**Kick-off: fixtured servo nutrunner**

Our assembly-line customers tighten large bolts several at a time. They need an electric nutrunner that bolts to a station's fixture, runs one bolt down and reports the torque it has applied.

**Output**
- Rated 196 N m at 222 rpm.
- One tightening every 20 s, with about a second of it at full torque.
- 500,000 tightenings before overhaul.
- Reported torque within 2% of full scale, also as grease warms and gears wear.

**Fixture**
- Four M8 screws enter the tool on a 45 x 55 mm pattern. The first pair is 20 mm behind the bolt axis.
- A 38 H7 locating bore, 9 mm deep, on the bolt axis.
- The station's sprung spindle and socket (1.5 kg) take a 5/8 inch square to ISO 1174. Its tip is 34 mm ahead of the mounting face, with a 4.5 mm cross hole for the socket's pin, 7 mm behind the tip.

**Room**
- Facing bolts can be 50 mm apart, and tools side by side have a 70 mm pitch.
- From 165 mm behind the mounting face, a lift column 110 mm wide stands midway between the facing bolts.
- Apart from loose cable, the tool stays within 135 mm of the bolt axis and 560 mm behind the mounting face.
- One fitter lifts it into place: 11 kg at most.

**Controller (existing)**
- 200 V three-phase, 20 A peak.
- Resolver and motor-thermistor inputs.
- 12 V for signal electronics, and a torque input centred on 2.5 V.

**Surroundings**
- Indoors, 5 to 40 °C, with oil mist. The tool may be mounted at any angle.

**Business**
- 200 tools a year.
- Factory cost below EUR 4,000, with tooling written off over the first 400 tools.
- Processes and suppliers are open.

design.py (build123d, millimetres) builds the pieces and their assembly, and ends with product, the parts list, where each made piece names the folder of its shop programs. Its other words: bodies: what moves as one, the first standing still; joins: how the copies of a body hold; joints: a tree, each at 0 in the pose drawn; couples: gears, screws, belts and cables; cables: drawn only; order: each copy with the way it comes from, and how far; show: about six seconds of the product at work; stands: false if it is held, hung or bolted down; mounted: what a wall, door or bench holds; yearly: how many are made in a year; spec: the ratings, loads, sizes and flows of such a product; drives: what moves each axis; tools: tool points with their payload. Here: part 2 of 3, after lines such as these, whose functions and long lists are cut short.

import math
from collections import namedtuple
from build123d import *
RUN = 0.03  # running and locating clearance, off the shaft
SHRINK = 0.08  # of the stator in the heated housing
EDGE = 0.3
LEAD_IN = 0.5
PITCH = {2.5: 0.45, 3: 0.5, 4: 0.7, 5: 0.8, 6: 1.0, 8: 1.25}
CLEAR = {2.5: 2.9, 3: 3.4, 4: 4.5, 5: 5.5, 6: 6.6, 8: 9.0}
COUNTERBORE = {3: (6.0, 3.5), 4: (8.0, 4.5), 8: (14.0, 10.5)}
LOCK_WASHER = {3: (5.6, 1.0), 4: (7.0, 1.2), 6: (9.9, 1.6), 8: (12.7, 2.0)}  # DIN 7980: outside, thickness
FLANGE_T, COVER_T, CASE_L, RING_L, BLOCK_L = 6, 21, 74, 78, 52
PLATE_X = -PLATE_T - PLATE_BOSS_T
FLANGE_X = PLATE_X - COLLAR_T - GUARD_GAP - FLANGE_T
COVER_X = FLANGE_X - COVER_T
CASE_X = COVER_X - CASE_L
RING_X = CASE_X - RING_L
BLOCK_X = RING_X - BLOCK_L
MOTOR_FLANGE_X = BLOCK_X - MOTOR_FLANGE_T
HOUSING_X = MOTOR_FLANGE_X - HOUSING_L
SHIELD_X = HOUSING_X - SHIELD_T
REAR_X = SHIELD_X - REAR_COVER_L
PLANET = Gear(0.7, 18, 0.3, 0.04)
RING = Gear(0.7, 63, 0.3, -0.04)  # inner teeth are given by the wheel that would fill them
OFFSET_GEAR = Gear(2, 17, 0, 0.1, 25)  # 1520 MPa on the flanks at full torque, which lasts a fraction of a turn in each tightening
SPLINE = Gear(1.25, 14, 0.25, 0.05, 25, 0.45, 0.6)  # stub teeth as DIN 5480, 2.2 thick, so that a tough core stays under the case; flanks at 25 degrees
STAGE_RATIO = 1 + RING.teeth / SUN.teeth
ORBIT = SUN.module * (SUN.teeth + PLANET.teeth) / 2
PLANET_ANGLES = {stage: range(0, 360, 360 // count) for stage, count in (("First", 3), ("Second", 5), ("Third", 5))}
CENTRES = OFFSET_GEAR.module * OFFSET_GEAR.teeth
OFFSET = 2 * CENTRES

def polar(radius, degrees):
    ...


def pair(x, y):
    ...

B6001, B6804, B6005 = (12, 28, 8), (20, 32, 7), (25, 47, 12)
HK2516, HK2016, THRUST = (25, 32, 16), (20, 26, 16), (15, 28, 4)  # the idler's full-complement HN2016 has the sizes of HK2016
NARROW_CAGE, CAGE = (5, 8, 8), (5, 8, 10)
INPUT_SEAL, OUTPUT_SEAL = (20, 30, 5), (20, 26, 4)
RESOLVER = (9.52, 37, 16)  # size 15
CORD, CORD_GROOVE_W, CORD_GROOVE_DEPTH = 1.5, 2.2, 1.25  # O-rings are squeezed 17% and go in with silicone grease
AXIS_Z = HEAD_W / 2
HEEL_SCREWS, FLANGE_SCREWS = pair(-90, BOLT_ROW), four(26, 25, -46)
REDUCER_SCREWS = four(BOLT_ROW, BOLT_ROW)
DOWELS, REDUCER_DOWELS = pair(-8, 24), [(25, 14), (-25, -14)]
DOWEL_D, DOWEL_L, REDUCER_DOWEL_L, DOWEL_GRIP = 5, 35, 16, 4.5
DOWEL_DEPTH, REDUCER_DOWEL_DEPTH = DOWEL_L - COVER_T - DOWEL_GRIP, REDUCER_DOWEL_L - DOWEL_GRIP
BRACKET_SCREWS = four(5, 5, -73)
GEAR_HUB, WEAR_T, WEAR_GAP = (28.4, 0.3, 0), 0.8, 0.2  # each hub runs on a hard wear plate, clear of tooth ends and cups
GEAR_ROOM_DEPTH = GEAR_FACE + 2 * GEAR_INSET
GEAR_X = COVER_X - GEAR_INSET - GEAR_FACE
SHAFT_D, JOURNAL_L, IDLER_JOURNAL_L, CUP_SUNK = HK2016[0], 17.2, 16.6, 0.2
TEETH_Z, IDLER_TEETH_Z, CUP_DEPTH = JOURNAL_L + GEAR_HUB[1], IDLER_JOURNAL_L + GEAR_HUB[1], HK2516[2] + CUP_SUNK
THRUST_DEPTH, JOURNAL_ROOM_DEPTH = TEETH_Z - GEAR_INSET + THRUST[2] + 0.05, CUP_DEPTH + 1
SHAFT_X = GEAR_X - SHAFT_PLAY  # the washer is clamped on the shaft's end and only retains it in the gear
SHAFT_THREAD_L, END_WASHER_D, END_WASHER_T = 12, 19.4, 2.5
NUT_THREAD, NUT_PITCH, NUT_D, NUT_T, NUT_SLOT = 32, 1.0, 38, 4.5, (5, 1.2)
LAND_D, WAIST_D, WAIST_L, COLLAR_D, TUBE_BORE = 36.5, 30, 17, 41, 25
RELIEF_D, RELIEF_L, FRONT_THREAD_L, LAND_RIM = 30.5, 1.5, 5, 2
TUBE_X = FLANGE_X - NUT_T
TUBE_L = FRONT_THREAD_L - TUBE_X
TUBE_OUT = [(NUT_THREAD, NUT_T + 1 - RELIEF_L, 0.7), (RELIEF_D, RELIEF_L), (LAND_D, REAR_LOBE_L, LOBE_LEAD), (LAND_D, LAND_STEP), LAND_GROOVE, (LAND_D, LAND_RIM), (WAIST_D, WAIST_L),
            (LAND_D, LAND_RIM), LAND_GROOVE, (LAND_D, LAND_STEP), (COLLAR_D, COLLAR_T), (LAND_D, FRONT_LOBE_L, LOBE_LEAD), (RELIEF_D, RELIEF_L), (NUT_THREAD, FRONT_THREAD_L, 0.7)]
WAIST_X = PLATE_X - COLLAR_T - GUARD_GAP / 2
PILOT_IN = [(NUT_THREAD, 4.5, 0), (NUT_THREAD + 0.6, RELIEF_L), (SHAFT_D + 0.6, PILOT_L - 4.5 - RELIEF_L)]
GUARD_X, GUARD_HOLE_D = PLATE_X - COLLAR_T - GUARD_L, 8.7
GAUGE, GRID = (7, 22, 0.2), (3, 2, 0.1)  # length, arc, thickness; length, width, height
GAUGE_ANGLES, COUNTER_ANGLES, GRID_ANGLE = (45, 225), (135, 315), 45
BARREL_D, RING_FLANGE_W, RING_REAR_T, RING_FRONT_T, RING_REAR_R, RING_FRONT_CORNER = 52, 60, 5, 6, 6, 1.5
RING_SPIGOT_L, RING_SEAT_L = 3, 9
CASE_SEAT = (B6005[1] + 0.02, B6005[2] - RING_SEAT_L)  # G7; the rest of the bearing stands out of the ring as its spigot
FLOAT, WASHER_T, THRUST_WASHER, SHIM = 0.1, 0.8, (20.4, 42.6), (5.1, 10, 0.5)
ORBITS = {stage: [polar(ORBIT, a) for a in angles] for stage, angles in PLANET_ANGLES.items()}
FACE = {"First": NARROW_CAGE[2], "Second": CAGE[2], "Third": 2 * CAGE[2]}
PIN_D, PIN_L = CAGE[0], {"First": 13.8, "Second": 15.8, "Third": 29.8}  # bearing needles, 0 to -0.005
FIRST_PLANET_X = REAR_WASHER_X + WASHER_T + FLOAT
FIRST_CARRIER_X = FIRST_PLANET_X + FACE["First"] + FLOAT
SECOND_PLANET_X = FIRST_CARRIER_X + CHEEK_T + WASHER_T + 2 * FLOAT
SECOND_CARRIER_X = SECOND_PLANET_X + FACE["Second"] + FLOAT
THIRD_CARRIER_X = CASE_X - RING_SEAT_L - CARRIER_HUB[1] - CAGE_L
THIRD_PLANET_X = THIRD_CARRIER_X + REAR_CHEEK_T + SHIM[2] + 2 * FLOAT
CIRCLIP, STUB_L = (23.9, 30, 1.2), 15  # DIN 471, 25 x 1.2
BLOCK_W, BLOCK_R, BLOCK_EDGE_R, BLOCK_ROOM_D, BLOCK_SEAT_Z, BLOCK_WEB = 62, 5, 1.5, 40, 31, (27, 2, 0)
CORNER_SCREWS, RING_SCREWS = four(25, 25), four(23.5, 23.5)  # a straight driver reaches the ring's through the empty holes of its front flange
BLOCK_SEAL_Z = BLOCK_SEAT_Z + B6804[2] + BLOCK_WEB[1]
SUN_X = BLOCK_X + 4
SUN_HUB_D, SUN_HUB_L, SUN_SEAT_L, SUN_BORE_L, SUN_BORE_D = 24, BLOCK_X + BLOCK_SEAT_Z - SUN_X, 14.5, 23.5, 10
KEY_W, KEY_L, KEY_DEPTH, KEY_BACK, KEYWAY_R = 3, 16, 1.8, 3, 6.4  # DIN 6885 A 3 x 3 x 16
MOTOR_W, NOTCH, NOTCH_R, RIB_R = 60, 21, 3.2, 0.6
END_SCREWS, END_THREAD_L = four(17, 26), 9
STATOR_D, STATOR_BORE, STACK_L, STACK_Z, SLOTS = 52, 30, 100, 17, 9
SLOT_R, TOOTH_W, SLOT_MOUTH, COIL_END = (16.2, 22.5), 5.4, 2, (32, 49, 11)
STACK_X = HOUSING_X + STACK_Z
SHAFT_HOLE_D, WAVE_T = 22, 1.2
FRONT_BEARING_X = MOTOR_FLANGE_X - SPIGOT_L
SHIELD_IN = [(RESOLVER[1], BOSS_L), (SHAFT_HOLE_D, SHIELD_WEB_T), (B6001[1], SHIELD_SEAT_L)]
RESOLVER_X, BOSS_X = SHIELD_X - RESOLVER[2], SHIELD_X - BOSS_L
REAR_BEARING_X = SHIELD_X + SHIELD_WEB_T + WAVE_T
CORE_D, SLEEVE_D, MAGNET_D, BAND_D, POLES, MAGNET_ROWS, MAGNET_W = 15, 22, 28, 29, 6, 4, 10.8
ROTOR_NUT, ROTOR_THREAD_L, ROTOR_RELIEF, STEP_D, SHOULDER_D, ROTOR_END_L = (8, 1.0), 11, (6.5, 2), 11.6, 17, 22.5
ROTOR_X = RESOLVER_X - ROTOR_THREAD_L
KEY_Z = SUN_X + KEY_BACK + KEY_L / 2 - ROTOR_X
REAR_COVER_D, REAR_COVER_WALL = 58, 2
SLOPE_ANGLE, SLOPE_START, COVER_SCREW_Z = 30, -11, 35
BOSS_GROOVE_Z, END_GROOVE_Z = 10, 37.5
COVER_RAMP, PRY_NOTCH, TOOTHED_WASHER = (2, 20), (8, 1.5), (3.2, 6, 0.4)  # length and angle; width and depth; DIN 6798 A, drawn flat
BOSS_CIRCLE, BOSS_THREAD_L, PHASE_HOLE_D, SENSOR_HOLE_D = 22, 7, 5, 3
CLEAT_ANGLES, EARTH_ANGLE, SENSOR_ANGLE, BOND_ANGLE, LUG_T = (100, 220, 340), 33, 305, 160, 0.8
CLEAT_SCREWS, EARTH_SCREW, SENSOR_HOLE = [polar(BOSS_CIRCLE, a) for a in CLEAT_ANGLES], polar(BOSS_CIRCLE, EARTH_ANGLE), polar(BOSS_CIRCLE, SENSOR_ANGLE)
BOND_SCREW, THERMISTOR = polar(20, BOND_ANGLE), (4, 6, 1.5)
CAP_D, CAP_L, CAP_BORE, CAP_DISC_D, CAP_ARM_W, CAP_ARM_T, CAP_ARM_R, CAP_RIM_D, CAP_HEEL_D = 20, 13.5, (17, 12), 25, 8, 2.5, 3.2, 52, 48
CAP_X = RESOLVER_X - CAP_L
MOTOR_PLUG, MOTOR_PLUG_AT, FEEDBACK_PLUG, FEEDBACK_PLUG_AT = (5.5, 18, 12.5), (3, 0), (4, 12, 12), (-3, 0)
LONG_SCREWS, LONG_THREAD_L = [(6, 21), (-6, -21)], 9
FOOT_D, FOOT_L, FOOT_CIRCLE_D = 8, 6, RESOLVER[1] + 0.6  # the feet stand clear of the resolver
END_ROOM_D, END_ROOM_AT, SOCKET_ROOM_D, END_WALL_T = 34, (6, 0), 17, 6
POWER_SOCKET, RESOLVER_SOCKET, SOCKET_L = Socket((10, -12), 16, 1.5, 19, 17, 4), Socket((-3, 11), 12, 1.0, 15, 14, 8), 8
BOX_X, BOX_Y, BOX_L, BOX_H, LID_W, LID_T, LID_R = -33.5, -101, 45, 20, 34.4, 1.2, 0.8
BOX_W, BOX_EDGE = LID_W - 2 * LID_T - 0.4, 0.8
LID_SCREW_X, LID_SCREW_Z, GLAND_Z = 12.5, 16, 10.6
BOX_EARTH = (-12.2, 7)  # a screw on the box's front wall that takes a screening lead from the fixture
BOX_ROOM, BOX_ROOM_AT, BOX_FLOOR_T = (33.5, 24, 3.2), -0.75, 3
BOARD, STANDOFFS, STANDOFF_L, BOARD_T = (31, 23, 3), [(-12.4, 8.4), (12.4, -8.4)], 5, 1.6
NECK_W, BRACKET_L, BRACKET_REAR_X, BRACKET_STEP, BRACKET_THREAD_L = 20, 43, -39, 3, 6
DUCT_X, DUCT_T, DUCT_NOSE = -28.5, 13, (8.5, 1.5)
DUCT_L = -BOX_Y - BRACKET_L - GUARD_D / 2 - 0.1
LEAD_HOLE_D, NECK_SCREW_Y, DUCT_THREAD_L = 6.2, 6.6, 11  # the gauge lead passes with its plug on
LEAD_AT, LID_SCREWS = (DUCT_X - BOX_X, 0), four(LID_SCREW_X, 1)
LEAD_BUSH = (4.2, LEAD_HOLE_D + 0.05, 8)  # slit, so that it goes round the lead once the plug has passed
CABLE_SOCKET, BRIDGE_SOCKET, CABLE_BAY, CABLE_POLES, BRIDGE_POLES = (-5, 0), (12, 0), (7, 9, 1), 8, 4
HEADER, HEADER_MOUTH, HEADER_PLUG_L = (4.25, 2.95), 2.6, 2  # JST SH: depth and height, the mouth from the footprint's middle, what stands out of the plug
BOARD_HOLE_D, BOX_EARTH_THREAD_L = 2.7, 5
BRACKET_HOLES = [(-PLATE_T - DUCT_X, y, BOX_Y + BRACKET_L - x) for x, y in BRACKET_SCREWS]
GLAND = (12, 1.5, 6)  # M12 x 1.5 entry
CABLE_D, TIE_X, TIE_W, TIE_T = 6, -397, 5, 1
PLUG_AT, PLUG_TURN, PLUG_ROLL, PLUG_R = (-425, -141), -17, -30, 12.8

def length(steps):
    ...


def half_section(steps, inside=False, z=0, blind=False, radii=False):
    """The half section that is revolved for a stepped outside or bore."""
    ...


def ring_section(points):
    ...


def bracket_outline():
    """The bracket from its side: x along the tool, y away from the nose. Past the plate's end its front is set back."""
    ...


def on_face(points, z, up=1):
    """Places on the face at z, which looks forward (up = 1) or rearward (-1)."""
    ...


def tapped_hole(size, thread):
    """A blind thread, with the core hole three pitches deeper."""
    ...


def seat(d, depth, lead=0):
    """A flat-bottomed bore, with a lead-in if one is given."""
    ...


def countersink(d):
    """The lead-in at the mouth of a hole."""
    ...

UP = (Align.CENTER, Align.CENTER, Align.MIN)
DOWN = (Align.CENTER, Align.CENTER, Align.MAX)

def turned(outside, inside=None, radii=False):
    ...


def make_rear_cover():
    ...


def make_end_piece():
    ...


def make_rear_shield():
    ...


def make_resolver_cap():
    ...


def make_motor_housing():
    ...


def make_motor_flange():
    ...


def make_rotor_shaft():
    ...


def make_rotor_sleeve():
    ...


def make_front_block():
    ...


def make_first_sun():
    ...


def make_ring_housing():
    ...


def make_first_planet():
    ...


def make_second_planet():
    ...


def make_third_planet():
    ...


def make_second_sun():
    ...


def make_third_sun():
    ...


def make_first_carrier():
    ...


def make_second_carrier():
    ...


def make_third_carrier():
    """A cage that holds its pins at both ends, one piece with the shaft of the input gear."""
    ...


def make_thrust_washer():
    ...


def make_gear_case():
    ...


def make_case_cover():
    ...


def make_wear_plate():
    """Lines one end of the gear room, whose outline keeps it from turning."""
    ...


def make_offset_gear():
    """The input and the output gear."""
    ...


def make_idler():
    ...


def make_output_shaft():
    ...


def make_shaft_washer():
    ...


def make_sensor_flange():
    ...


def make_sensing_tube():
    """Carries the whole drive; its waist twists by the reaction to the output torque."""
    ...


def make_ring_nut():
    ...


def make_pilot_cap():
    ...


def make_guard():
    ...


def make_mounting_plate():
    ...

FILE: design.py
# ---------------------------------------------------------------- preamplifier

def make_bracket():
    with BuildPart() as bracket:
        with BuildSketch(Plane.XZ):
            add(bracket_outline())
        extrude(amount=NECK_W / 2, both=True)
        Hole(LEAD_HOLE_D / 2)
        with Locations(pair(0, NECK_SCREW_Y)):
            Hole(CLEAR[4] / 2)
        with Locations([Pos(p) * Rot(0, 90, 0) for p in BRACKET_HOLES]):
            tapped_hole(3, BRACKET_THREAD_L)
    return bracket.part


def make_lead_duct():
    """Its nose enters the guard and keeps it from turning."""
    with BuildPart() as duct:
        Box(DUCT_T, NECK_W, DUCT_L, align=UP)
        Cylinder(DUCT_NOSE[0] / 2, DUCT_NOSE[1], align=DOWN)
        Hole(LEAD_HOLE_D / 2)
        with on_face([(0, 0)], -DUCT_NOSE[1], -1):
            countersink(LEAD_HOLE_D)
        with on_face(pair(0, NECK_SCREW_Y), DUCT_L):
            tapped_hole(4, DUCT_THREAD_L)
    return duct.part


def make_preamplifier_box():
    with BuildPart() as box:
        Box(BOX_L, BOX_W, BOX_H, align=UP)
        chamfer(box.edges().filter_by(Axis.X).group_by(Axis.Z)[-1], BOX_EDGE)
        with BuildSketch(Plane.XY.offset(BOX_FLOOR_T)):
            with Locations((BOX_ROOM_AT, 0)):
                RectangleRounded(*BOX_ROOM)
        extrude(amount=BOX_H, mode=Mode.SUBTRACT)
        with Locations(LEAD_AT):
            Hole(LEAD_HOLE_D / 2)
        with Locations(pair(LEAD_AT[0], NECK_SCREW_Y)):
            Hole(CLEAR[4] / 2)
        with Locations(STANDOFFS):
            Hole(2.5 / 2)
        with Locations([Pos(x, 0, LID_SCREW_Z) * Rot(90, 0, 0) for x in (-LID_SCREW_X, LID_SCREW_X)]):
            Hole(3 / 2)
        with Locations(Pos(-BOX_L / 2, 0, GLAND_Z) * Rot(0, -90, 0)):
            seat(GLAND[0], BOX_L / 2)
        with Locations(Pos(BOX_L / 2, *BOX_EARTH) * Rot(0, 90, 0)):
            tapped_hole(3, BOX_EARTH_THREAD_L)
    return box.part


def make_lid():
    with BuildPart() as lid:
        with BuildSketch(Plane.YZ) as section:
            Rectangle(LID_W, BOX_H + LID_T, align=(Align.CENTER, Align.MIN))
            fillet(section.vertices().group_by(Axis.Y)[-1], LID_R + LID_T)
            with BuildSketch(mode=Mode.SUBTRACT) as inside:
                Rectangle(LID_W - 2 * LID_T, BOX_H, align=(Align.CENTER, Align.MIN))
                fillet(inside.vertices().group_by(Axis.Y)[-1], LID_R)
        extrude(amount=BOX_L / 2, both=True)
        with Locations([Pos(x, 0, LID_SCREW_Z) * Rot(90, 0, 0) for x in (-LID_SCREW_X, LID_SCREW_X)]):
            Hole(CLEAR[3] / 2)
    return lid.part


def make_preamplifier_board():
    with BuildPart() as board:
        with BuildSketch():
            RectangleRounded(*BOARD)
            with Locations(STANDOFFS):
                Circle(BOARD_HOLE_D / 2, mode=Mode.SUBTRACT)
            with Locations(LEAD_AT):
                Circle(LEAD_HOLE_D / 2, mode=Mode.SUBTRACT)
            with Locations((-BOARD[0] / 2, 0)):
                RectangleRounded(2 * CABLE_BAY[0], *CABLE_BAY[1:], mode=Mode.SUBTRACT)
        extrude(amount=BOARD_T)
    return board.part


# ---------------------------------------------------------------- bought parts

def plain_ring(bore, outside, width):
    with BuildPart() as ring:
        with BuildSketch():
            Circle(outside / 2)
            Circle(bore / 2, mode=Mode.SUBTRACT)
        extrude(amount=width)
    return ring.part


def screw(size, run, head, key):
    """A screw with its bearing face at z = 0; head: the (radius, z) corners of its head."""
    tip, top = min(0.12 * size, 0.6), head[-1][1]
    with BuildPart() as body:
        revolve(ring_section([(0, -run), (size / 2 - tip, -run), (size / 2, tip - run), (size / 2, 0), *head, (0, top)]), Axis.Z)
        with BuildSketch(Plane.XY.offset(top)):
            if key:
                RegularPolygon(key / 2, 6, major_radius=False)
            else:
                Rectangle(size, 0.22 * size)
                Rectangle(0.22 * size, size)
        extrude(amount=-0.55 * top, mode=Mode.SUBTRACT)
    return body.part


def make_cap_screw(size, run):
    head, key = {3: (5.5, 2.5), 4: (7, 3), 6: (10, 5), 8: (13, 6)}[size]
    return screw(size, run, [(head / 2, 0), (head / 2, 0.9 * size), (head / 2 - 0.1 * size, size)], key)


def make_button_screw(run):
    return screw(3, run, [(2.85, 0), (2.85, 0.25), (2.6, 0.66), (2, 1.25), (1.3, 1.65)], 2)


def make_pan_screw(run):
    return screw(2.5, run, [(2.5, 0), (2.5, 0.95), (2.1, 1.65), (1.45, 2.1)], None)


def make_lock_washer(size):
    return plain_ring(size + 0.1, *LOCK_WASHER[size])


def make_pin(d, run):
    return turned([(d, run, 0.1 * d)])


def ball_track(bore, outside, width, play=0):
    """The room that a bearing's balls sweep."""
    with BuildPart() as track:
        with Locations((0, 0, width / 2)):
            Torus((bore + outside) / 4, 0.14 * (outside - bore) + play)
    return track.part


def make_inner_ring(bore, outside, width):
    with BuildPart() as ring:
        add(turned([(bore + 0.32 * (outside - bore), width, 0)], [(bore, width, LEAD_IN)]))
        add(ball_track(bore, outside, width, RUN), mode=Mode.SUBTRACT)
    return ring.part


def make_outer_ring(bore, outside, width):
    inside, rim = (bore + 0.32 * (outside - bore) + 0.5) / 2, outside / 2 - 0.14 * (outside - bore)
    half = [(inside, 0.3), (rim, 0.3), (rim, 0), (outside / 2 - EDGE, 0), (outside / 2, EDGE)]
    with BuildPart() as ring:
        revolve(ring_section(half + [(r, width - z) for r, z in reversed(half)]), Axis.Z)
        add(ball_track(bore, outside, width))
    return ring.part


def make_needle_bearing(bore, outside, width):
    return turned([(outside, width, LEAD_IN)], [(bore + RUN, width, LEAD_IN)])


def make_needle_cage(bore, outside, width):
    return turned([(outside, width - 2 * FLOAT)], [(bore, width - 2 * FLOAT)])


def make_lip_seal(bore, outside, width):
    """The lip is at z = 0."""
    inner, outer = bore / 2, outside / 2
    with BuildPart() as seal:
        revolve(ring_section([(outer, 0), (outer, width - EDGE), (outer - EDGE, width), (inner + 0.6, width), (inner + 0.6, 0.5 * width), (inner - 0.1, 0.25 * width), (inner + 0.5, 0.1 * width),
                              (inner + 1.3, 0.1 * width), (inner + 1.3, width - 1), (outer - 1, width - 1), (outer - 1, 0)]), Axis.Z)
    return seal.part


def make_o_ring(bore):
    with BuildPart() as ring:
        Torus((bore + CORD) / 2, CORD / 2)
    return ring.part


def make_circlip():
    bore, outside, thickness = CIRCLIP
    with BuildPart() as clip:
        with BuildSketch():
            with Locations((-0.6, 0)):
                Circle(outside / 2 - 0.6)
            with Locations(pair(bore / 2 + 2, 3)):
                Circle(2.1)
                Circle(1, mode=Mode.SUBTRACT)
            Circle(bore / 2, mode=Mode.SUBTRACT)
            Rectangle(outside, 2, align=(Align.MIN, Align.CENTER), mode=Mode.SUBTRACT)
        extrude(amount=thickness)
    return clip.part


def make_wave_washer():
    return plain_ring(23, 27.6, WAVE_T)


def make_key():
    with BuildPart() as key:
        with BuildSketch(Plane.YZ):
            SlotOverall(KEY_L, KEY_W, rotation=90)
        extrude(amount=KEY_W)
    return key.part


def make_rotor_nut():
    with BuildPart() as nut:
        with BuildSketch():
            RegularPolygon(13 / 2, 6, major_radius=False)
            Circle(ROTOR_NUT[0] / 2, mode=Mode.SUBTRACT)
        extrude(amount=6.8)
        revolve(half_section([(15.1, 6.8, 1)]), Axis.Z, mode=Mode.INTERSECT)
        revolve(ring_section([(ROTOR_NUT[0] / 2, 6.8), (6.1, 6.8), (6.1, 8.3), (5.2, 9.2), (ROTOR_NUT[0] / 2, 9.2)]), Axis.Z)
    return nut.part


def stator_slots():
    with BuildSketch() as slots:
        Circle(SLOT_R[1])
        Circle(SLOT_R[0], mode=Mode.SUBTRACT)
        with PolarLocations(SLOT_R[1] - 3, SLOTS, 180 / SLOTS):
            Rectangle(10, TOOTH_W, mode=Mode.SUBTRACT)
    return slots.sketch


def make_stator_stack():
    with BuildPart() as stack:
        with BuildSketch():
            Circle((STATOR_D + SHRINK) / 2)
            Circle(STATOR_BORE / 2, mode=Mode.SUBTRACT)
            add(stator_slots(), mode=Mode.SUBTRACT)
            with PolarLocations(STATOR_BORE / 2, SLOTS):
                Rectangle(4, SLOT_MOUTH, mode=Mode.SUBTRACT)
        extrude(amount=STACK_L)
    return stack.part


def make_stator_winding():
    bore, outside, run = COIL_END
    with BuildPart() as winding:
        for z in (-run, STACK_L):
            with BuildSketch(Plane.XZ):
                with Locations(((bore + outside) / 4, z + run / 2)):
                    RectangleRounded((outside - bore) / 2, run, 1.5)
            revolve(axis=Axis.Z)
        extrude(stator_slots().moved(Pos(0, 0, -run / 2)), STACK_L + run, dir=(0, 0, 1))
    return winding.part


def make_magnet():
    with BuildPart() as magnet:
        with BuildSketch():
            Circle(MAGNET_D / 2)
            Circle(SLEEVE_D / 2, mode=Mode.SUBTRACT)
            Rectangle(MAGNET_D, MAGNET_W, align=(Align.MIN, Align.CENTER), mode=Mode.INTERSECT)
        extrude(amount=STACK_L / MAGNET_ROWS - 0.1)
    return magnet.part


def make_resolver_stator():
    return turned([(RESOLVER[1], RESOLVER[2])], [(30, 2), (20.6, RESOLVER[2] - 4), (30, 2)])


def make_resolver_rotor():
    return turned([(13, 2), (20, RESOLVER[2] - 4), (13, 2)], [(RESOLVER[0], RESOLVER[2])])


def make_socket(socket):
    """A keyed panel receptacle; the panel's face is at z = 0 and its thread points to -z."""
    with BuildPart() as shell:
        revolve(half_section([(socket.thread, END_WALL_T + 1), (socket.shell, SOCKET_L - 1, LEAD_IN)], z=-END_WALL_T), Axis.Z)
        with BuildSketch():
            RegularPolygon(socket.flats / 2, 6, major_radius=False, rotation=30)
        extrude(amount=3)
        with BuildSketch(Plane.XY.offset(SOCKET_L)):
            Circle(socket.shell / 2 - 1.5)
            with Locations((socket.shell / 2 - 1.5, 0)):
                Rectangle(2, 1.5, mode=Mode.SUBTRACT)
            with PolarLocations(socket.shell / 5, socket.pins, 180 / socket.pins):
                Circle(3.5 / socket.pins, mode=Mode.SUBTRACT)
        extrude(amount=-SOCKET_L, mode=Mode.SUBTRACT)
    return shell.part


def make_earth_lug():
    with BuildPart() as lug:
        with BuildSketch():
            Circle(3)
            Rectangle(7, 3, align=(Align.MAX, Align.CENTER))
            Circle(1.6, mode=Mode.SUBTRACT)
        extrude(amount=LUG_T)
    return lug.part


def make_inner_plug(size):
    with BuildPart() as plug:
        Box(*size, align=UP)
        with Locations((0, 0, size[2])):
            Box(size[0] / 2, size[1] / 2, 1, align=UP)
    return plug.part


def make_thermistor():
    with BuildPart() as chip:
        with BuildSketch():
            RectangleRounded(*THERMISTOR[:2], 1)
        extrude(amount=THERMISTOR[2])
    return chip.part


def gauge_foil(thickness):
    run, arc, _ = GAUGE
    with BuildPart() as foil:
        with BuildSketch(Plane.XZ.rotated((0, 0, -arc / 2))):
            with Locations((WAIST_D / 2 + 0.02, 0)):
                Rectangle(thickness, run, align=(Align.MIN, Align.CENTER))
        revolve(axis=Axis.Z, revolution_arc=arc)
    return foil.part


def make_strain_gauge(grid_angle):
    """The grid stands on the foil at grid_angle to the tube's axis."""
    with BuildPart() as gauge:
        with BuildSketch(Plane.YZ):
            Rectangle(*GRID[:2], rotation=90 + grid_angle)
        extrude(amount=WAIST_D)
        add(gauge_foil(GAUGE[2] + GRID[2]), mode=Mode.INTERSECT)
        add(gauge_foil(GAUGE[2]))
    return gauge.part


def make_header(poles):
    """A side-entry socket on the board; its mouth is at x = 0 and looks toward -x."""
    with BuildPart() as header:
        Box(HEADER[0], poles + 2, HEADER[1], align=(Align.MIN, Align.CENTER, Align.MIN))
        with Locations((0, 0, HEADER[1] / 2)):
            Box(3, poles + 0.8, 1.9, align=(Align.MIN, Align.CENTER, Align.CENTER), mode=Mode.SUBTRACT)
    return header.part


def make_header_plug(poles):
    with BuildPart() as plug:
        with Locations((0, 0, HEADER[1] / 2)):
            Box(3, poles + 0.8, 1.9, align=(Align.MIN, Align.CENTER, Align.CENTER))
            Box(HEADER_PLUG_L, poles + 1, 2.8, align=(Align.MAX, Align.CENTER, Align.CENTER))
    return plug.part


def make_standoff():
    with BuildPart() as post:
        with BuildSketch():
            RegularPolygon(4.5 / 2, 6, major_radius=False)
        extrude(amount=STANDOFF_L)
        Cylinder(2.5 / 2, BOX_FLOOR_T, align=DOWN)
        with Locations((0, 0, STANDOFF_L)):
            seat(2.5, 4)
    return post.part


def make_gland():
    """A nylon gland with a spiral bend guard; the wall's face is at z = 0."""
    spiral_z, spiral_l, lead, r0, r1, bore = 22, 28, 11.2, 6.4, 4.9, CABLE_D + 0.2
    end_z = spiral_z + spiral_l
    with BuildPart() as gland:
        for z, run in ((0, 6), (7, 10)):
            with BuildSketch(Plane.XY.offset(z)):
                RegularPolygon(16 / 2, 6, major_radius=False, rotation=30)
            extrude(amount=run)
        revolve(ring_section([(0, -GLAND[2]), (GLAND[0] / 2, -GLAND[2]), (GLAND[0] / 2, 16), (7.9, 16), (7.9, 19), (7.4, spiral_z + 0.6), (0, spiral_z + 0.6)]), Axis.Z)
        revolve(half_section([(11.6, 8.6, LEAD_IN)], z=end_z - 0.6), Axis.Z)
        path = Edge.make_helix(lead, spiral_l, r0, (0, 0, spiral_z), angle=math.degrees(math.atan((r1 - r0) / spiral_l)))
        for start in (0, 180):
            with BuildSketch(Plane.XZ.rotated((0, 0, start))):
                with Locations((r0, spiral_z)):
                    Rectangle(2.4, 3)
            sweep(path=path.rotate(Axis.Z, start), is_frenet=True)
        Hole(bore / 2)
    return gland.part


# The cable's plug
BOOT_D, BOOT_L, SADDLE_Z, SEAM_END_Z, SHELL_Z = 8.6, 29, 21.5, 45, 55
PLUG_SCREWS = [(-8.2, 38.5), (8.2, 38.5), (-7, 25.5), (7, 25.5)]
PLUG_SCREW_Y, PLUG_THREAD_L = 4, 9.5


def make_plug_boot():
    with BuildPart() as boot:
        revolve(half_section([(BOOT_D, BOOT_L, LEAD_IN)]), Axis.Z)
        Hole(CABLE_D / 2)
    return boot.part


def make_plug_clamp():
    """The backshell and its saddle."""
    with BuildPart() as clamp:
        revolve(ring_section([(0, BOOT_L), (9, BOOT_L), (11.8, BOOT_L + 2), (PLUG_R, BOOT_L + 5), (PLUG_R, SEAM_END_Z), (PLUG_R - 0.6, SEAM_END_Z + 0.3), (PLUG_R - 0.6, SEAM_END_Z + 1),
                              (PLUG_R, SEAM_END_Z + 1.3), (PLUG_R, SHELL_Z - 4), (11.2, SHELL_Z - 3), (11.2, SHELL_Z), (0, SHELL_Z)]), Axis.Z)
        with BuildSketch(Plane.XY.offset(SADDLE_Z)):
            RectangleRounded(21, 2 * PLUG_SCREW_Y, 1.5)
            Circle(5.8)
            Circle(BOOT_D / 2, mode=Mode.SUBTRACT)
        extrude(amount=BOOT_L + 1 - SADDLE_Z)
        with BuildSketch(Plane.XY.offset(SADDLE_Z)):  # the lips of the two halves
            RectangleRounded(2 * PLUG_R + 1, 4, 1)
            Circle(BOOT_D / 2, mode=Mode.SUBTRACT)
        extrude(amount=SEAM_END_Z - 1 - SADDLE_Z)
        with Locations([(x, -8, PLUG_SCREWS[0][1]) for x in (-10, 10)]):  # windows for the screws' nuts
            Box(8, 4.6, 5.5, mode=Mode.SUBTRACT)
        with Locations((0, 0, BOOT_L)):
            Cylinder(CABLE_D / 2, SHELL_Z - BOOT_L, align=UP, mode=Mode.SUBTRACT)
        with Locations([(x, 0, SADDLE_Z) for x in (-PLUG_R, PLUG_R)]):  # the seam between the halves
            Box(7, 0.6, SEAM_END_Z - SADDLE_Z, align=UP, mode=Mode.SUBTRACT)
        with Locations([Pos(x, PLUG_SCREW_Y, z) * Rot(-90, 0, 0) for x, z in PLUG_SCREWS]):
            seat(2.5, PLUG_THREAD_L)
            Cylinder(2.9, PLUG_R, align=UP, mode=Mode.SUBTRACT)
    return clamp.part


def make_plug_shell():
    with BuildPart() as shell:
        revolve(half_section([(18, 7), (19.6, 8), (18.4, 1), (19, 4, LEAD_IN)], z=SHELL_Z), Axis.Z)
        with Locations((0, 0, SHELL_Z + 20)):
            seat(15, 9)
            with PolarLocations(4.5, 8):
                seat(1.6, 15)
    return shell.part


def make_cable_tie():
    """Drawn tight round the motor and two strands of the cable."""
    w, n = MOTOR_W / 2, NOTCH
    with BuildPart() as tie:
        with BuildSketch() as loop:
            Polygon((n, w), (-w - 0.5, w), (-w - 6.8, w - 4), (-w, -n), (-n, -w), (n, -w), (w, -n), (w, n), align=None)
            fillet(loop.vertices().group_by(Axis.Y)[-2] + loop.vertices().group_by(Axis.Y)[-1].sort_by(Axis.X)[:1], CABLE_D / 2)
            inside = loop.face()
            offset(amount=TIE_T)
            with Locations(Pos(-w - 8.2, w - 5) * Rot(0, 0, 8)):
                RectangleRounded(5, 8, 1)
            add(inside, mode=Mode.SUBTRACT)
        extrude(amount=TIE_W / 2, both=True)
        with Locations(Pos(-w - 9, w - 5) * Rot(0, 0, 8)):
            Box(4, 7.6, TIE_W + 4)
    return tie.part


# ---------------------------------------------------------------- assembly

def on_output(x, at=(0, 0), spin=0):
    """A place on the output axis, or beside it, at station x."""
    return Location(Plane((x, at[0], AXIS_Z + at[1]), x_dir=(0, 1, 0), z_dir=(1, 0, 0))) * Rot(0, 0, spin)


def on_motor(x, at=(0, 0), spin=0):
    return on_output(x, (at[0] - OFFSET, at[1]), spin)


def on_neck(x, y):
    return Location(Plane((x, y, AXIS_Z), x_dir=(1, 0, 0), z_dir=(0, -1, 0)))


def planet_places(stage, x):
    """Each planet is turned as if it had rolled round the ring to its pin."""
    return [on_motor(x, polar(ORBIT, a), 180 / PLANET.teeth + a * (1 - RING.teeth / PLANET.teeth)) for a in PLANET_ANGLES[stage]]


def point(place, *at):
    return [round(v, 2) for v in (place * Pos(*at)).position]


REARWARD = Rot(180, 0, 0)
IN_BOX = on_neck(BOX_X, BOX_Y)
ON_FLOOR = Pos(*PLUG_AT, PLUG_R) * Rot(0, 0, PLUG_TURN) * Location(Plane.YZ) * Rot(0, 0, PLUG_ROLL)
IDLER_AT = (-CENTRES, 0)
GEAR_TURN = 2 * 360 / OFFSET_GEAR.teeth
SQUARE_TURN = GEAR_TURN - 3 * 360 / SPLINE.teeth
BOARD_Z = BOX_FLOOR_T + STANDOFF_L
BOARD_TOP = BOARD_Z + BOARD_T
AT_CABLE_SOCKET, AT_BRIDGE_SOCKET = (IN_BOX * Pos(x - HEADER_MOUTH, y, BOARD_TOP) for x, y in (CABLE_SOCKET, BRIDGE_SOCKET))
AT_COVER_SCREW = on_motor(REAR_X + COVER_SCREW_Z, (-REAR_COVER_D / 2, 0)) * Rot(0, -90, 0)
AT_EARTH, AT_BOND = on_motor(BOSS_X, EARTH_SCREW, EARTH_ANGLE + 90) * REARWARD, on_motor(BOSS_X - FOOT_L, BOND_SCREW, BOND_ANGLE + 30)
COIL_X = STACK_X - COIL_END[2]

if __name__ == "__main__":
    m3x8, m3x10, m3x12, m4x16, m6x16 = (make_cap_screw(*size) for size in ((3, 8), (3, 10), (3, 12), (4, 16), (6, 16)))
    lock = {size: make_lock_washer(size) for size in LOCK_WASHER}
    motor_inner, motor_outer = make_inner_ring(*B6001), make_outer_ring(*B6001)
    magnet, cage, button, lug = make_magnet(), make_needle_cage(*CAGE), make_button_screw(5), make_earth_lug()
    first_planet, second_planet, third_planet = make_first_planet(), make_second_planet(), make_third_planet()
    offset_gear, thrust_washer, wear_plate = make_offset_gear(), make_thrust_washer(), make_wear_plate()
    gear_bearing, shaft_bearing = make_needle_bearing(*HK2516), make_needle_bearing(*HK2016)
    case_floor = COVER_X - GEAR_ROOM_DEPTH

    groove_x = WAIST_L / 2 + LAND_RIM + CORD_GROOVE_W / 2

    assembly = Compound(children=[
        on_output(PLATE_X) * make_mounting_plate(),  # Mounting plate-1
        on_output(0) * make_pilot_cap(),  # Pilot cap-1
        on_output(TUBE_X) * make_sensing_tube(),  # Sensing tube-1
        *[on_output(WAIST_X, spin=a) * make_strain_gauge(GRID_ANGLE) for a in GAUGE_ANGLES],  # Strain gauge
        *[on_output(WAIST_X, spin=a) * make_strain_gauge(-GRID_ANGLE) for a in COUNTER_ANGLES],  # Counter gauge
        *[on_output(WAIST_X + x) * make_o_ring(34) for x in (-groove_x, groove_x)],  # Guard O-ring
        on_output(GUARD_X) * make_guard(),  # Guard-1
        on_output(FLANGE_X) * make_sensor_flange(),  # Sensor flange-1
        on_output(TUBE_X) * make_ring_nut(),  # Ring nut-1
        on_output(-HK2016[2]) * shaft_bearing,  # Nose bearing-1
        on_output(FRONT_THREAD_L - OUTPUT_SEAL[2]) * make_lip_seal(*OUTPUT_SEAL),  # Output seal-1
        *[on_output(FLANGE_X + FLANGE_T, p) * lock[6] for p in FLANGE_SCREWS],  # Flange washer
        *[on_output(FLANGE_X + FLANGE_T + LOCK_WASHER[6][1], p) * make_cap_screw(6, 40) for p in FLANGE_SCREWS],  # Flange screw
        *[on_output(FLANGE_X - COUNTERBORE[8][1], p) * lock[8] for p in HEEL_SCREWS],  # Lock washer M8
        *[on_output(FLANGE_X - COUNTERBORE[8][1] + LOCK_WASHER[8][1], p) * make_cap_screw(8, 25) for p in HEEL_SCREWS],  # Heel screw
        *[on_output(COVER_X - DOWEL_DEPTH, p) * make_pin(DOWEL_D, DOWEL_L) for p in DOWELS],  # Dowel

        on_output(COVER_X) * make_case_cover(),  # Case cover-1
        on_output(CASE_X) * make_gear_case(),  # Gear case-1
        *[place(x) * gear_bearing for x in (case_floor - CUP_DEPTH, COVER_X + CUP_SUNK) for place in (on_output, on_motor)],  # Gear bearing
        *[on_output(x, IDLER_AT) * shaft_bearing for x in (case_floor - CUP_DEPTH, COVER_X + CUP_SUNK)],  # Idler bearing
        on_output(case_floor - THRUST_DEPTH) * plain_ring(*THRUST),  # Thrust bearing-1
        *[on_output(x) * wear_plate for x in (case_floor, COVER_X - WEAR_T)],  # Wear plate
        *[place * offset_gear for place in (on_output(GEAR_X - TEETH_Z, spin=GEAR_TURN), on_motor(GEAR_X - TEETH_Z))],  # Offset gear
        on_output(GEAR_X - IDLER_TEETH_Z, IDLER_AT) * make_idler(),  # Idler-1
        on_output(SHAFT_X, spin=SQUARE_TURN) * make_output_shaft(),  # Output shaft-1
        on_output(SHAFT_X - END_WASHER_T) * make_shaft_washer(),  # Shaft washer-1
        on_output(SHAFT_X - END_WASHER_T) * REARWARD * lock[6],  # Shaft lock washer-1
        on_output(SHAFT_X - END_WASHER_T - LOCK_WASHER[6][1]) * REARWARD * make_cap_screw(6, 12),  # Shaft screw-1

        on_motor(RING_X) * make_ring_housing(),  # Ring housing-1
        *[on_motor(CASE_X - DOWEL_GRIP, p) * make_pin(DOWEL_D, REDUCER_DOWEL_L) for p in REDUCER_DOWELS],  # Reducer dowel
        *[on_motor(CASE_X - RING_FRONT_T, p) * REARWARD * lock[6] for p in REDUCER_SCREWS],  # Lock washer M6
        *[on_motor(CASE_X - RING_FRONT_T - LOCK_WASHER[6][1], p) * REARWARD * m6x16 for p in REDUCER_SCREWS],  # Reducer screw
        on_motor(CASE_X - RING_SEAT_L) * make_outer_ring(*B6005),  # Carrier bearing outer-1
        on_motor(CASE_X - RING_SEAT_L) * make_inner_ring(*B6005),  # Carrier bearing inner-1
        on_motor(CASE_X + CASE_SEAT[1] + 0.05) * make_circlip(),  # Circlip-1
        on_motor(THIRD_CARRIER_X) * make_third_carrier(),  # Third carrier-1
        *[on_motor(THIRD_CARRIER_X + FLOAT, p) * make_pin(PIN_D, PIN_L["Third"]) for p in ORBITS["Third"]],  # Third pin
        *[place * third_planet for place in planet_places("Third", THIRD_PLANET_X)],  # Third planet
        *[on_motor(THIRD_PLANET_X + x, p) * plain_ring(*SHIM) for p in ORBITS["Third"] for x in (-FLOAT - SHIM[2], FACE["Third"] + FLOAT)],  # Planet shim
        *[on_motor(THIRD_PLANET_X + FLOAT + k * CAGE[2], p) * cage for p in ORBITS["Third"] for k in (0, 1)],  # Third cage
        on_motor(SECOND_CARRIER_X) * make_third_sun(),  # Third sun-1
        on_motor(SECOND_CARRIER_X) * make_second_carrier(),  # Second carrier-1
        *[on_motor(SECOND_PLANET_X + FLOAT, p) * make_pin(PIN_D, PIN_L["Second"]) for p in ORBITS["Second"]],  # Second pin
        *[place * second_planet for place in planet_places("Second", SECOND_PLANET_X)],  # Second planet
        *[on_motor(SECOND_PLANET_X + FLOAT, p) * cage for p in ORBITS["Second"]],  # Second cage
        on_motor(FIRST_CARRIER_X) * make_second_sun(),  # Second sun-1
        on_motor(FIRST_CARRIER_X) * make_first_carrier(),  # First carrier-1
        *[on_motor(FIRST_PLANET_X + FLOAT, p) * make_pin(PIN_D, PIN_L["First"]) for p in ORBITS["First"]],  # First pin
        *[place * first_planet for place in planet_places("First", FIRST_PLANET_X)],  # First planet
        *[on_motor(FIRST_PLANET_X + FLOAT, p) * make_needle_cage(*NARROW_CAGE) for p in ORBITS["First"]],  # First cage
        *[on_motor(x - FLOAT - WASHER_T) * thrust_washer for x in (FIRST_PLANET_X, SECOND_PLANET_X, THIRD_CARRIER_X)],  # Thrust washer

        on_motor(BLOCK_X) * make_front_block(),  # Front block-1
        on_motor(SUN_X) * make_first_sun(),  # First sun-1
        on_motor(BLOCK_X + BLOCK_SEAT_Z) * make_outer_ring(*B6804),  # Sun bearing outer-1
        on_motor(BLOCK_X + BLOCK_SEAT_Z) * make_inner_ring(*B6804),  # Sun bearing inner-1
        on_motor(BLOCK_X + BLOCK_SEAL_Z + INPUT_SEAL[2]) * REARWARD * make_lip_seal(*INPUT_SEAL),  # Input seal-1
        *[on_motor(RING_X + RING_REAR_T, p) * lock[4] for p in RING_SCREWS],  # Lock washer M4
        *[on_motor(MOTOR_FLANGE_X, p) * REARWARD * lock[4] for p in CORNER_SCREWS],  # Lock washer M4
        *[on_motor(RING_X + RING_REAR_T + LOCK_WASHER[4][1], p) * m4x16 for p in RING_SCREWS],  # Block screw
        *[on_motor(MOTOR_FLANGE_X - LOCK_WASHER[4][1], p) * REARWARD * m4x16 for p in CORNER_SCREWS],  # Block screw

        on_motor(FRONT_BEARING_X) * make_motor_flange(),  # Motor flange-1
        on_motor(HOUSING_X) * make_motor_housing(),  # Motor housing-1
        on_motor(BOSS_X) * make_rear_shield(),  # Rear shield-1
        *[on_motor(BLOCK_X - COUNTERBORE[3][1], p) * m3x12 for p in END_SCREWS],  # Housing screw
        *[on_motor(SHIELD_X + COUNTERBORE[3][1], p) * REARWARD * m3x12 for p in END_SCREWS],  # Housing screw
        on_motor(STACK_X) * make_stator_stack(),  # Stator stack-1
        on_motor(STACK_X) * make_stator_winding(),  # Stator winding-1
        on_motor(COIL_X, polar(sum(COIL_END[:2]) / 4, SENSOR_ANGLE), SENSOR_ANGLE) * REARWARD * make_thermistor(),  # Thermistor-1
        on_motor(ROTOR_X) * make_rotor_shaft(),  # Rotor shaft-1
        on_motor(STACK_X) * make_rotor_sleeve(),  # Rotor sleeve-1
        *[on_motor(STACK_X + row * STACK_L / MAGNET_ROWS, spin=pole * 360 / POLES) * magnet for pole in range(POLES) for row in range(MAGNET_ROWS)],  # Magnet
        on_motor(STACK_X) * plain_ring(MAGNET_D + 0.04, BAND_D, STACK_L),  # Rotor band-1
        on_motor(ROTOR_X + KEY_Z, (SUN_BORE_D / 2 - KEY_DEPTH, 0)) * make_key(),  # Key-1
        *[on_motor(x) * motor_outer for x in (REAR_BEARING_X, FRONT_BEARING_X)],  # Motor bearing outer
        *[on_motor(x) * motor_inner for x in (REAR_BEARING_X, FRONT_BEARING_X)],  # Motor bearing inner
        on_motor(REAR_BEARING_X - WAVE_T) * make_wave_washer(),  # Wave washer-1
        on_motor(RESOLVER_X) * make_resolver_stator(),  # Resolver stator-1
        on_motor(RESOLVER_X) * make_resolver_rotor(),  # Resolver rotor-1
        on_motor(RESOLVER_X) * REARWARD * make_rotor_nut(),  # Rotor nut-1
        on_motor(CAP_X) * make_resolver_cap(),  # Resolver cap-1
        *[on_motor(RESOLVER_X - CAP_ARM_T, p) * REARWARD * m3x8 for p in CLEAT_SCREWS],  # Cleat screw
        on_motor(CAP_X, MOTOR_PLUG_AT) * REARWARD * make_inner_plug(MOTOR_PLUG),  # Motor plug-1
        on_motor(CAP_X, FEEDBACK_PLUG_AT) * REARWARD * make_inner_plug(FEEDBACK_PLUG),  # Feedback plug-1
        *[place * lug for place in (AT_EARTH, AT_BOND)],  # Earth lug
        *[place * Pos(0, 0, LUG_T) * lock[3] for place in (AT_EARTH, AT_BOND)],  # Earth washer
        *[place * Pos(0, 0, LUG_T + LOCK_WASHER[3][1]) * m3x8 for place in (AT_EARTH, AT_BOND)],  # Earth screw
        on_motor(BOSS_X - 1, (BOSS_CIRCLE, 0)) * plain_ring(PHASE_HOLE_D - 1, PHASE_HOLE_D + 0.05, length(SHIELD_IN) + 2),  # Phase sleeve-1
        *[on_motor(x + CORD_GROOVE_W / 2) * make_o_ring(51) for x in (BOSS_X + BOSS_GROOVE_Z, REAR_X + END_GROOVE_Z)],  # Cover O-ring
        on_motor(REAR_X) * make_rear_cover(),  # Rear cover-1
        on_motor(REAR_X) * make_end_piece(),  # End piece-1
        *[on_motor(REAR_X + COUNTERBORE[4][1], p) * REARWARD * make_cap_screw(4, 50) for p in LONG_SCREWS],  # End screw
        AT_COVER_SCREW * plain_ring(*TOOTHED_WASHER),  # Cover washer-1
        AT_COVER_SCREW * Pos(0, 0, TOOTHED_WASHER[2]) * make_button_screw(8),  # Cover screw-1
        on_motor(REAR_X, POWER_SOCKET.at) * REARWARD * make_socket(POWER_SOCKET),  # Power socket-1
        on_motor(REAR_X, RESOLVER_SOCKET.at) * REARWARD * make_socket(RESOLVER_SOCKET),  # Resolver socket-1

        on_neck(DUCT_X, BOX_Y + BRACKET_L + DUCT_L) * make_lead_duct(),  # Lead duct-1
        on_neck(DUCT_X, BOX_Y + BRACKET_L) * make_bracket(),  # Bracket-1
        *[on_output(-COUNTERBORE[3][1], p) * m3x10 for p in BRACKET_SCREWS],  # Bracket screw
        IN_BOX * make_preamplifier_box(),  # Preamplifier box-1
        *[IN_BOX * Pos(*p, BOX_FLOOR_T) * make_cap_screw(4, 55) for p in pair(LEAD_AT[0], NECK_SCREW_Y)],  # Neck screw
        IN_BOX * Pos(*LEAD_AT, BOX_FLOOR_T - LEAD_BUSH[2]) * plain_ring(*LEAD_BUSH),  # Lead bush-1
        *[IN_BOX * Pos(*p, BOX_FLOOR_T) * make_standoff() for p in STANDOFFS],  # Standoff
        IN_BOX * Pos(0, 0, BOARD_Z) * make_preamplifier_board(),  # Preamplifier board-1
        *[IN_BOX * Pos(*p, BOARD_TOP) * make_pan_screw(5) for p in STANDOFFS],  # Board screw
        AT_CABLE_SOCKET * make_header(CABLE_POLES),  # Cable header-1
        AT_CABLE_SOCKET * make_header_plug(CABLE_POLES),  # Cable plug-1
        AT_BRIDGE_SOCKET * make_header(BRIDGE_POLES),  # Bridge header-1
        AT_BRIDGE_SOCKET * make_header_plug(BRIDGE_POLES),  # Bridge plug-1
        IN_BOX * Pos(BOX_L / 2, *BOX_EARTH) * Rot(0, 90, 0) * make_cap_screw(3, 4),  # Screen screw-1
        IN_BOX * make_lid(),  # Lid-1
        *[IN_BOX * Pos(x, side * LID_W / 2, LID_SCREW_Z) * Rot(-90 * side, 0, 0) * button for x, side in LID_SCREWS],  # Lid screw
        IN_BOX * Pos(-BOX_L / 2, 0, GLAND_Z) * Rot(0, -90, 0) * make_gland(),  # Gland-1
        on_motor(TIE_X) * make_cable_tie(),  # Cable tie-1
        ON_FLOOR * make_plug_boot(),  # Plug boot-1
        ON_FLOOR * make_plug_clamp(),  # Plug clamp-1
        ON_FLOOR * make_plug_shell(),  # Plug shell-1
        *[ON_FLOOR * Pos(x, PLUG_SCREW_Y, z) * Rot(-90, 0, 0) * make_pan_screw(8) for x, z in PLUG_SCREWS],  # Plug screw
    ])


# ---------------------------------------------------------------- product

def copies(name, *numbers):
    """Copies 1 to n of a piece, or first to last."""
    first, last = numbers if len(numbers) == 2 else (1, *numbers)
    return [f"{name}-{k}" for k in range(first, last + 1)]


def made(name, material, finish, **more):
    return {name: {"folder": name.lower().replace(" ", "_"), "material": material, "finish": finish, **more}}


def thread(male, d, pitch, start, end):
    return {"male": male, "d": d, "pitch": pitch, "from": list(start), "to": list(end)}


def along_z(male, d, pitch, z0, z1):
    return thread(male, d, pitch, (0, 0, z0), (0, 0, z1))


def bought(name, material, finish, grams, **more):
    return {"bought": name, "material": material, "finish": finish, "grams": grams, **more}


def black_screw(name):
    return {"bought": name, "finish": "blackened steel"}


def put(names, way, travel, **more):
    return {"put": [names] if isinstance(names, str) else names, "from": list(way), "travel": travel, **more}


def between_flanges(screw, washer, way):
    """Four corner screws, each with its washer on, come in beside the barrel, two from above and two from below, and then go along it."""
    return [step for k in (1, 2, 3, 4) for step in (
        {"group": f"{screw} {k}".lower(), "steps": [{"put": [f"{screw}-{k}"]}, put(f"{washer}-{k}", (-way, 0, 0), 18)]},
        {"put": [f"@{screw} {k}".lower()], "path": [[18 * way, 0, 0], [0, 0, 25 if k % 2 else -25]]})]


def of_stage(stage, piece, each=1):
    return copies(f"{stage} {piece}", each * len(PLANET_ANGLES[stage]))


def disc_stage(stage, sun):
    """A carrier disc with its pins and planets, and the next stage's sun."""
    steps = [{"put": [f"{stage} carrier-1"]}, *[put(of_stage(stage, piece), REAR, 20) for piece in ("pin", "cage", "planet")], put(sun, FRONT, 10)]
    return [{"group": f"{stage.lower()} stage", "steps": steps}, put(f"@{stage.lower()} stage", REAR, 70)]


def planet_body(copy):
    return copy.lower().replace("-", " ")


def planet_couples(stage, sun, sun_body):
    """The planets roll in the ring as their carrier turns, and turn the sun."""
    carrier = f"{stage.lower()} carrier"
    return [*[{"follows": planet_body(wheel), "drive": carrier, "ratio": -RING.teeth / PLANET.teeth, "between": [wheel, "Ring housing-1"], "planet": True} for wheel in of_stage(stage, "planet")],
            {"follows": sun_body, "drive": carrier, "ratio": STAGE_RATIO, "between": [sun, f"{stage} planet-1"], "planet": True}]


def hinge(name, on, at):
    return {"name": name, "type": "hinge", "on": on, "moves": name, "at": at, "axis": [1, 0, 0]}


AL, PROFILE, GEAR_STEEL, ALLOY, C45 = "aluminium 6061-T6", "aluminium 6063-T6", "case-hardening steel 16MnCr5", "alloy steel 42CrMo4", "steel C45"
BLACK, BLACKENED, BRIGHT, NICKEL = "#26292c paint", "blackened steel", "steel", "nickel"
STATOR = "frameless servo stator 52 x 100, 9 slots, wound to order with a tenth fewer turns of thicker wire, 200 V, 20 A peak, 6.75 N m peak, 9200 rpm"
RESOLVER_NAME = "brushless resolver size 15, 7 V 10 kHz"
PLUG = "round metal cable receptacle, 19 mm shell, 8 contacts, with saddle clamp and boot"
FRONT, REAR, NEAR, FAR, TOP, UNDER = (1, 0, 0), (-1, 0, 0), (0, -1, 0), (0, 1, 0), (0, 0, 1), (0, 0, -1)
ON_MOTOR = on_motor(0)
PLUG_WAY = [*polar(1, PLUG_TURN), 0]
GAUGES = copies("Strain gauge", 2) + copies("Counter gauge", 2)

pieces = {
    **made("Mounting plate", C45, BLACKENED),
    **made("Pilot cap", C45, BLACKENED, threads=[along_z(False, NUT_THREAD, NUT_PITCH, 0, PILOT_IN[0][1])]),
    **made("Sensing tube", ALLOY, BRIGHT, threads=[along_z(True, NUT_THREAD, NUT_PITCH, 0, TUBE_OUT[0][1]), along_z(True, NUT_THREAD, NUT_PITCH, TUBE_L - FRONT_THREAD_L, TUBE_L)]),
    **made("Guard", "stainless steel 304", "stainless steel"),
    **made("Sensor flange", ALLOY, BLACKENED),
    **made("Ring nut", C45, BLACKENED, threads=[along_z(False, NUT_THREAD, NUT_PITCH, 0, NUT_T)]),
    **made("Case cover", C45, NICKEL),
    **made("Gear case", C45, NICKEL),
    **made("Offset gear", GEAR_STEEL, BRIGHT),
    **made("Idler", GEAR_STEEL, BRIGHT),
    **made("Output shaft", GEAR_STEEL, BRIGHT),
    **made("Shaft washer", ALLOY, BRIGHT),
    **made("Wear plate", "spring steel", BRIGHT),
    **made("Ring housing", ALLOY, BLACKENED),
    **made("Third carrier", ALLOY, BRIGHT),
    **made("Third planet", GEAR_STEEL, BRIGHT),
    **made("Third sun", GEAR_STEEL, BRIGHT),
    **made("Second carrier", GEAR_STEEL, BRIGHT),
    **made("Second planet", GEAR_STEEL, BRIGHT),
    **made("Second sun", GEAR_STEEL, BRIGHT),
    **made("First carrier", GEAR_STEEL, BRIGHT),
    **made("First planet", GEAR_STEEL, BRIGHT),
    **made("Thrust washer", "spring steel", BRIGHT),
    **made("First sun", GEAR_STEEL, BRIGHT),
    **made("Front block", AL, BLACK),
    **made("Motor flange", AL, BLACK),
    **made("Motor housing", PROFILE, BLACK),
    **made("Rear shield", AL, BLACK),
    **made("Rotor shaft", ALLOY, BRIGHT),
    **made("Rotor sleeve", ALLOY, BRIGHT),
    **made("Resolver cap", AL, "aluminium"),
    **made("Rear cover", PROFILE, BLACK),
    **made("End piece", AL, "#8a8a86 paint"),
    **made("Lead duct", AL, BLACK),
    **made("Bracket", AL, BLACK),
    **made("Preamplifier box", AL, BLACK),
    **made("Lid", "steel DC01", BLACK),
    **made("Preamplifier board", "FR4", "green plastic"),
    "Strain gauge": bought("foil strain gauge 350 ohm, right-hand grid at +45 degrees", "polyimide", "#c07a28 plastic", 0.05),
    "Counter gauge": bought("foil strain gauge 350 ohm, left-hand grid at -45 degrees", "polyimide", "#c07a28 plastic", 0.05),
    "Guard O-ring": {"bought": "ORING 34x1.5", "material": "rubber NBR"},
    "Cover O-ring": {"bought": "ORING 51x1.5", "material": "rubber NBR"},
    "Nose bearing": bought("drawn cup needle bearing HK2016", "steel", BRIGHT, 16),
    "Idler bearing": bought("full-complement drawn cup needle bearing HN2016, C0 40 kN", "steel", BRIGHT, 20),
    "Gear bearing": bought("drawn cup needle bearing HK2516, C0 24 kN", "steel", BRIGHT, 27),
    "Thrust bearing": bought("needle thrust bearing AXK1528 with two washers AS1528", "steel", BRIGHT, 11),
    "First cage": bought("needle cage K5x8x8", "steel", "brass", 0.7),
    "Second cage": bought("needle cage K5x8x10", "steel", "brass", 0.9),
    "Third cage": bought("needle cage K5x8x10", "steel", "brass", 0.9),
    "Output seal": bought("radial lip seal 20x26x4", "rubber NBR", "black rubber", 2),
    "Input seal": bought("radial lip seal 20x30x5", "rubber FKM", "black rubber", 5),
    "Carrier bearing outer": {"bought": "BEARING 6005"},
    "Carrier bearing inner": {"bought": "BEARING 6005"},
    "Sun bearing outer": {"bought": "BEARING 6804"},
    "Sun bearing inner": {"bought": "BEARING 6804"},
    "Motor bearing outer": {"bought": "BEARING 6001"},
    "Motor bearing inner": {"bought": "BEARING 6001"},
    "Wave washer": bought("wave spring washer 23 x 27.6 for bearing 6001, 2.5 free, 60 N at 1.2", "spring steel", BLACKENED, 0.5, flexible=True),
    "Circlip": bought("circlip DIN 471 25x1.2", "spring steel", BLACKENED, 2, flexible=True),
    "Key": bought("parallel key DIN 6885 A 3x3x16", "steel", BRIGHT, 1),
    "Dowel": bought("hardened and ground dowel pin ISO 8734 5 m6 x 35", "bearing steel 100Cr6", BRIGHT, 5.4),
    "Reducer dowel": bought("hardened and ground dowel pin ISO 8734 5 m6 x 16", "bearing steel 100Cr6", BRIGHT, 2.5),
    **{f"{stage} pin": bought(f"hardened and ground bearing needle DIN 5402-3 {PIN_D} x {run}, grade G5", "bearing steel 100Cr6", BRIGHT, round(0.15 * run, 1)) for stage, run in PIN_L.items()},
    "Planet shim": bought("shim washer DIN 988 5x10x0.5", "spring steel", BRIGHT, 0.2),
    "Cover washer": bought("serrated lock washer DIN 6798 A M3, which bites through the paint and earths the cover", "spring steel", BLACKENED, 0.05),
    "Shaft lock washer": bought("high-collar lock washer DIN 7980 M6", "spring steel", BLACKENED, 0.6),
    "Earth washer": bought("high-collar lock washer DIN 7980 M3", "spring steel", "zinc steel", 0.1),
    "Lock washer M4": bought("high-collar lock washer DIN 7980 M4", "spring steel", BLACKENED, 0.2),
    "Lock washer M6": bought("high-collar lock washer DIN 7980 M6", "spring steel", BLACKENED, 0.6),
    "Lock washer M8": bought("high-collar lock washer DIN 7980 M8", "spring steel", BLACKENED, 1.2),
    "Flange washer": bought("high-collar lock washer DIN 7980 M6", "spring steel", BLACKENED, 0.6),
    "Flange screw": black_screw("ISO4762 M6x40"),
    "Heel screw": black_screw("ISO4762 M8x25"),
    "Shaft screw": black_screw("ISO4762 M6x12"),
    "Reducer screw": black_screw("ISO4762 M6x16"),
    "Block screw": black_screw("ISO4762 M4x16"),
    "Housing screw": black_screw("ISO4762 M3x12"),
    "Cleat screw": black_screw("ISO4762 M3x8"),
    "Earth screw": {"bought": "ISO4762 M3x8"},
    "End screw": black_screw("ISO4762 M4x50"),
    "Cover screw": black_screw("ISO7380 M3x8"),
    "Bracket screw": black_screw("ISO4762 M3x10"),
    "Neck screw": black_screw("ISO4762 M4x55"),
    "Board screw": {"bought": "ISO7045 M2.5x5"},
    "Screen screw": black_screw("ISO4762 M3x4"),
    "Lid screw": black_screw("ISO7380 M3x5"),
    "Plug screw": {"bought": "ISO7045 M2.5x8"},
    "Rotor nut": {"bought": "ISO10511 M8x1"},
    "Stator stack": bought(STATOR, "electrical steel M270-35A", "#5d6166 paint", 730),
    "Stator winding": bought(STATOR, "copper", "copper", 330),
    "Magnet": bought("arc magnet NdFeB N42SH R14 x R11 x 10.8 x 25", "neodymium", "nickel", 6),
    "Rotor band": bought("aramid and epoxy rotor sleeve 29 x 0.5 x 100", "aramid", "#b89a3c plastic", 6),
    "Resolver stator": bought(RESOLVER_NAME, "steel", BRIGHT, 55),
    "Resolver rotor": bought(RESOLVER_NAME, "steel", "copper", 20),
    "Thermistor": bought("insulated PTC thermistor DIN 44081, 130 C, 2.5 V", "epoxy", "#2a4f8f plastic", 0.2),
    "Motor plug": bought("keyed and latched wire-to-wire connector, 4 poles, 600 V 20 A peak", "PA6 V0", "black plastic", 2.5),
    "Feedback plug": bought("keyed and latched wire-to-wire connector, 8 poles, 50 V 1 A", "PA6 V0", "#efe6cf plastic", 0.8),
    **{f"{lead} {part}": bought(f"keyed board connector JST SH, {poles} poles, side entry, 50 V 1 A", "PA6", "#efe6cf plastic", 0.03 * poles)
       for lead, poles in (("Cable", CABLE_POLES), ("Bridge", BRIDGE_POLES)) for part in ("header", "plug")},
    "Earth lug": bought("ring terminal M3, 1.5 mm2", "copper", "tin", 0.25),
    "Power socket": bought("sealed panel receptacle M17, fixing thread M16 x 1.5, key can be turned, 3 poles and earth, 630 V 20 A", "brass", "#77787a paint", 20, threads=[along_z(True, POWER_SOCKET.thread, POWER_SOCKET.pitch, 0, -END_WALL_T)]),
    "Resolver socket": bought("sealed panel receptacle M12, fixing thread M12 x 1, key can be turned, 8 poles, 30 V 2 A", "brass", "#77787a paint", 11, threads=[along_z(True, RESOLVER_SOCKET.thread, RESOLVER_SOCKET.pitch, 0, -END_WALL_T)]),
    "Standoff": bought("hexagon standoff M2.5 x 5, male and female", "brass", "brass", 0.7, threads=[along_z(True, 2.5, PITCH[2.5], 0, -BOX_FLOOR_T), along_z(False, 2.5, PITCH[2.5], STANDOFF_L, STANDOFF_L - 4)]),
    "Phase sleeve": bought("silicone sleeving 4 x 5, 1.5 kV", "silicone", "#d9d4c8 plastic", 0.3),
    "Lead bush": bought("slit silicone cable bush 4.2 x 6.2 x 8", "silicone", "#d9d4c8 plastic", 0.15),
    "Gland": bought("cable gland M12 x 1.5 with spiral bend guard", "PA6", "black plastic", 7, threads=[along_z(True, *GLAND[:2], 0, -GLAND[2])]),
    "Cable tie": bought("cable tie 5 x 300", "PA6", "#ece8d2 plastic", 1.5, flexible=True),
    "Plug boot": bought(PLUG, "rubber CR", "black rubber", 1),
    "Plug clamp": bought(PLUG, "aluminium", "#45483c paint", 28, threads=[thread(False, 2.5, PITCH[2.5], (x, PLUG_SCREW_Y, z), (x, PLUG_SCREW_Y - PLUG_THREAD_L, z)) for x, z in PLUG_SCREWS]),
    "Plug shell": bought(PLUG, "aluminium", "#565c40 paint", 14),
}

rotor_steps = [
    {"put": ["Rotor shaft-1"]},
    put("Rotor sleeve-1", REAR, 160),
    *[put(f"Magnet-{1 + pole * MAGNET_ROWS + row}", (0, *polar(1, pole * 360 / POLES)), 10) for pole in range(POLES) for row in range(MAGNET_ROWS)],
    put("Rotor band-1", REAR, 160),
    put(["Motor bearing outer-1", "Motor bearing inner-1"], REAR, 40),
    put(["Motor bearing outer-2", "Motor bearing inner-2"], FRONT, 45),
    put("Key-1", FAR, 10),
]
end_steps = [
    {"put": ["End piece-1"]},
    put("Power socket-1", REAR, 10),
    put("Resolver socket-1", REAR, 10),
    *[put(f"Earth {part}-2", FRONT, 10) for part in ("lug", "washer", "screw")],
    put("Cover O-ring-2", FRONT, 12),
]
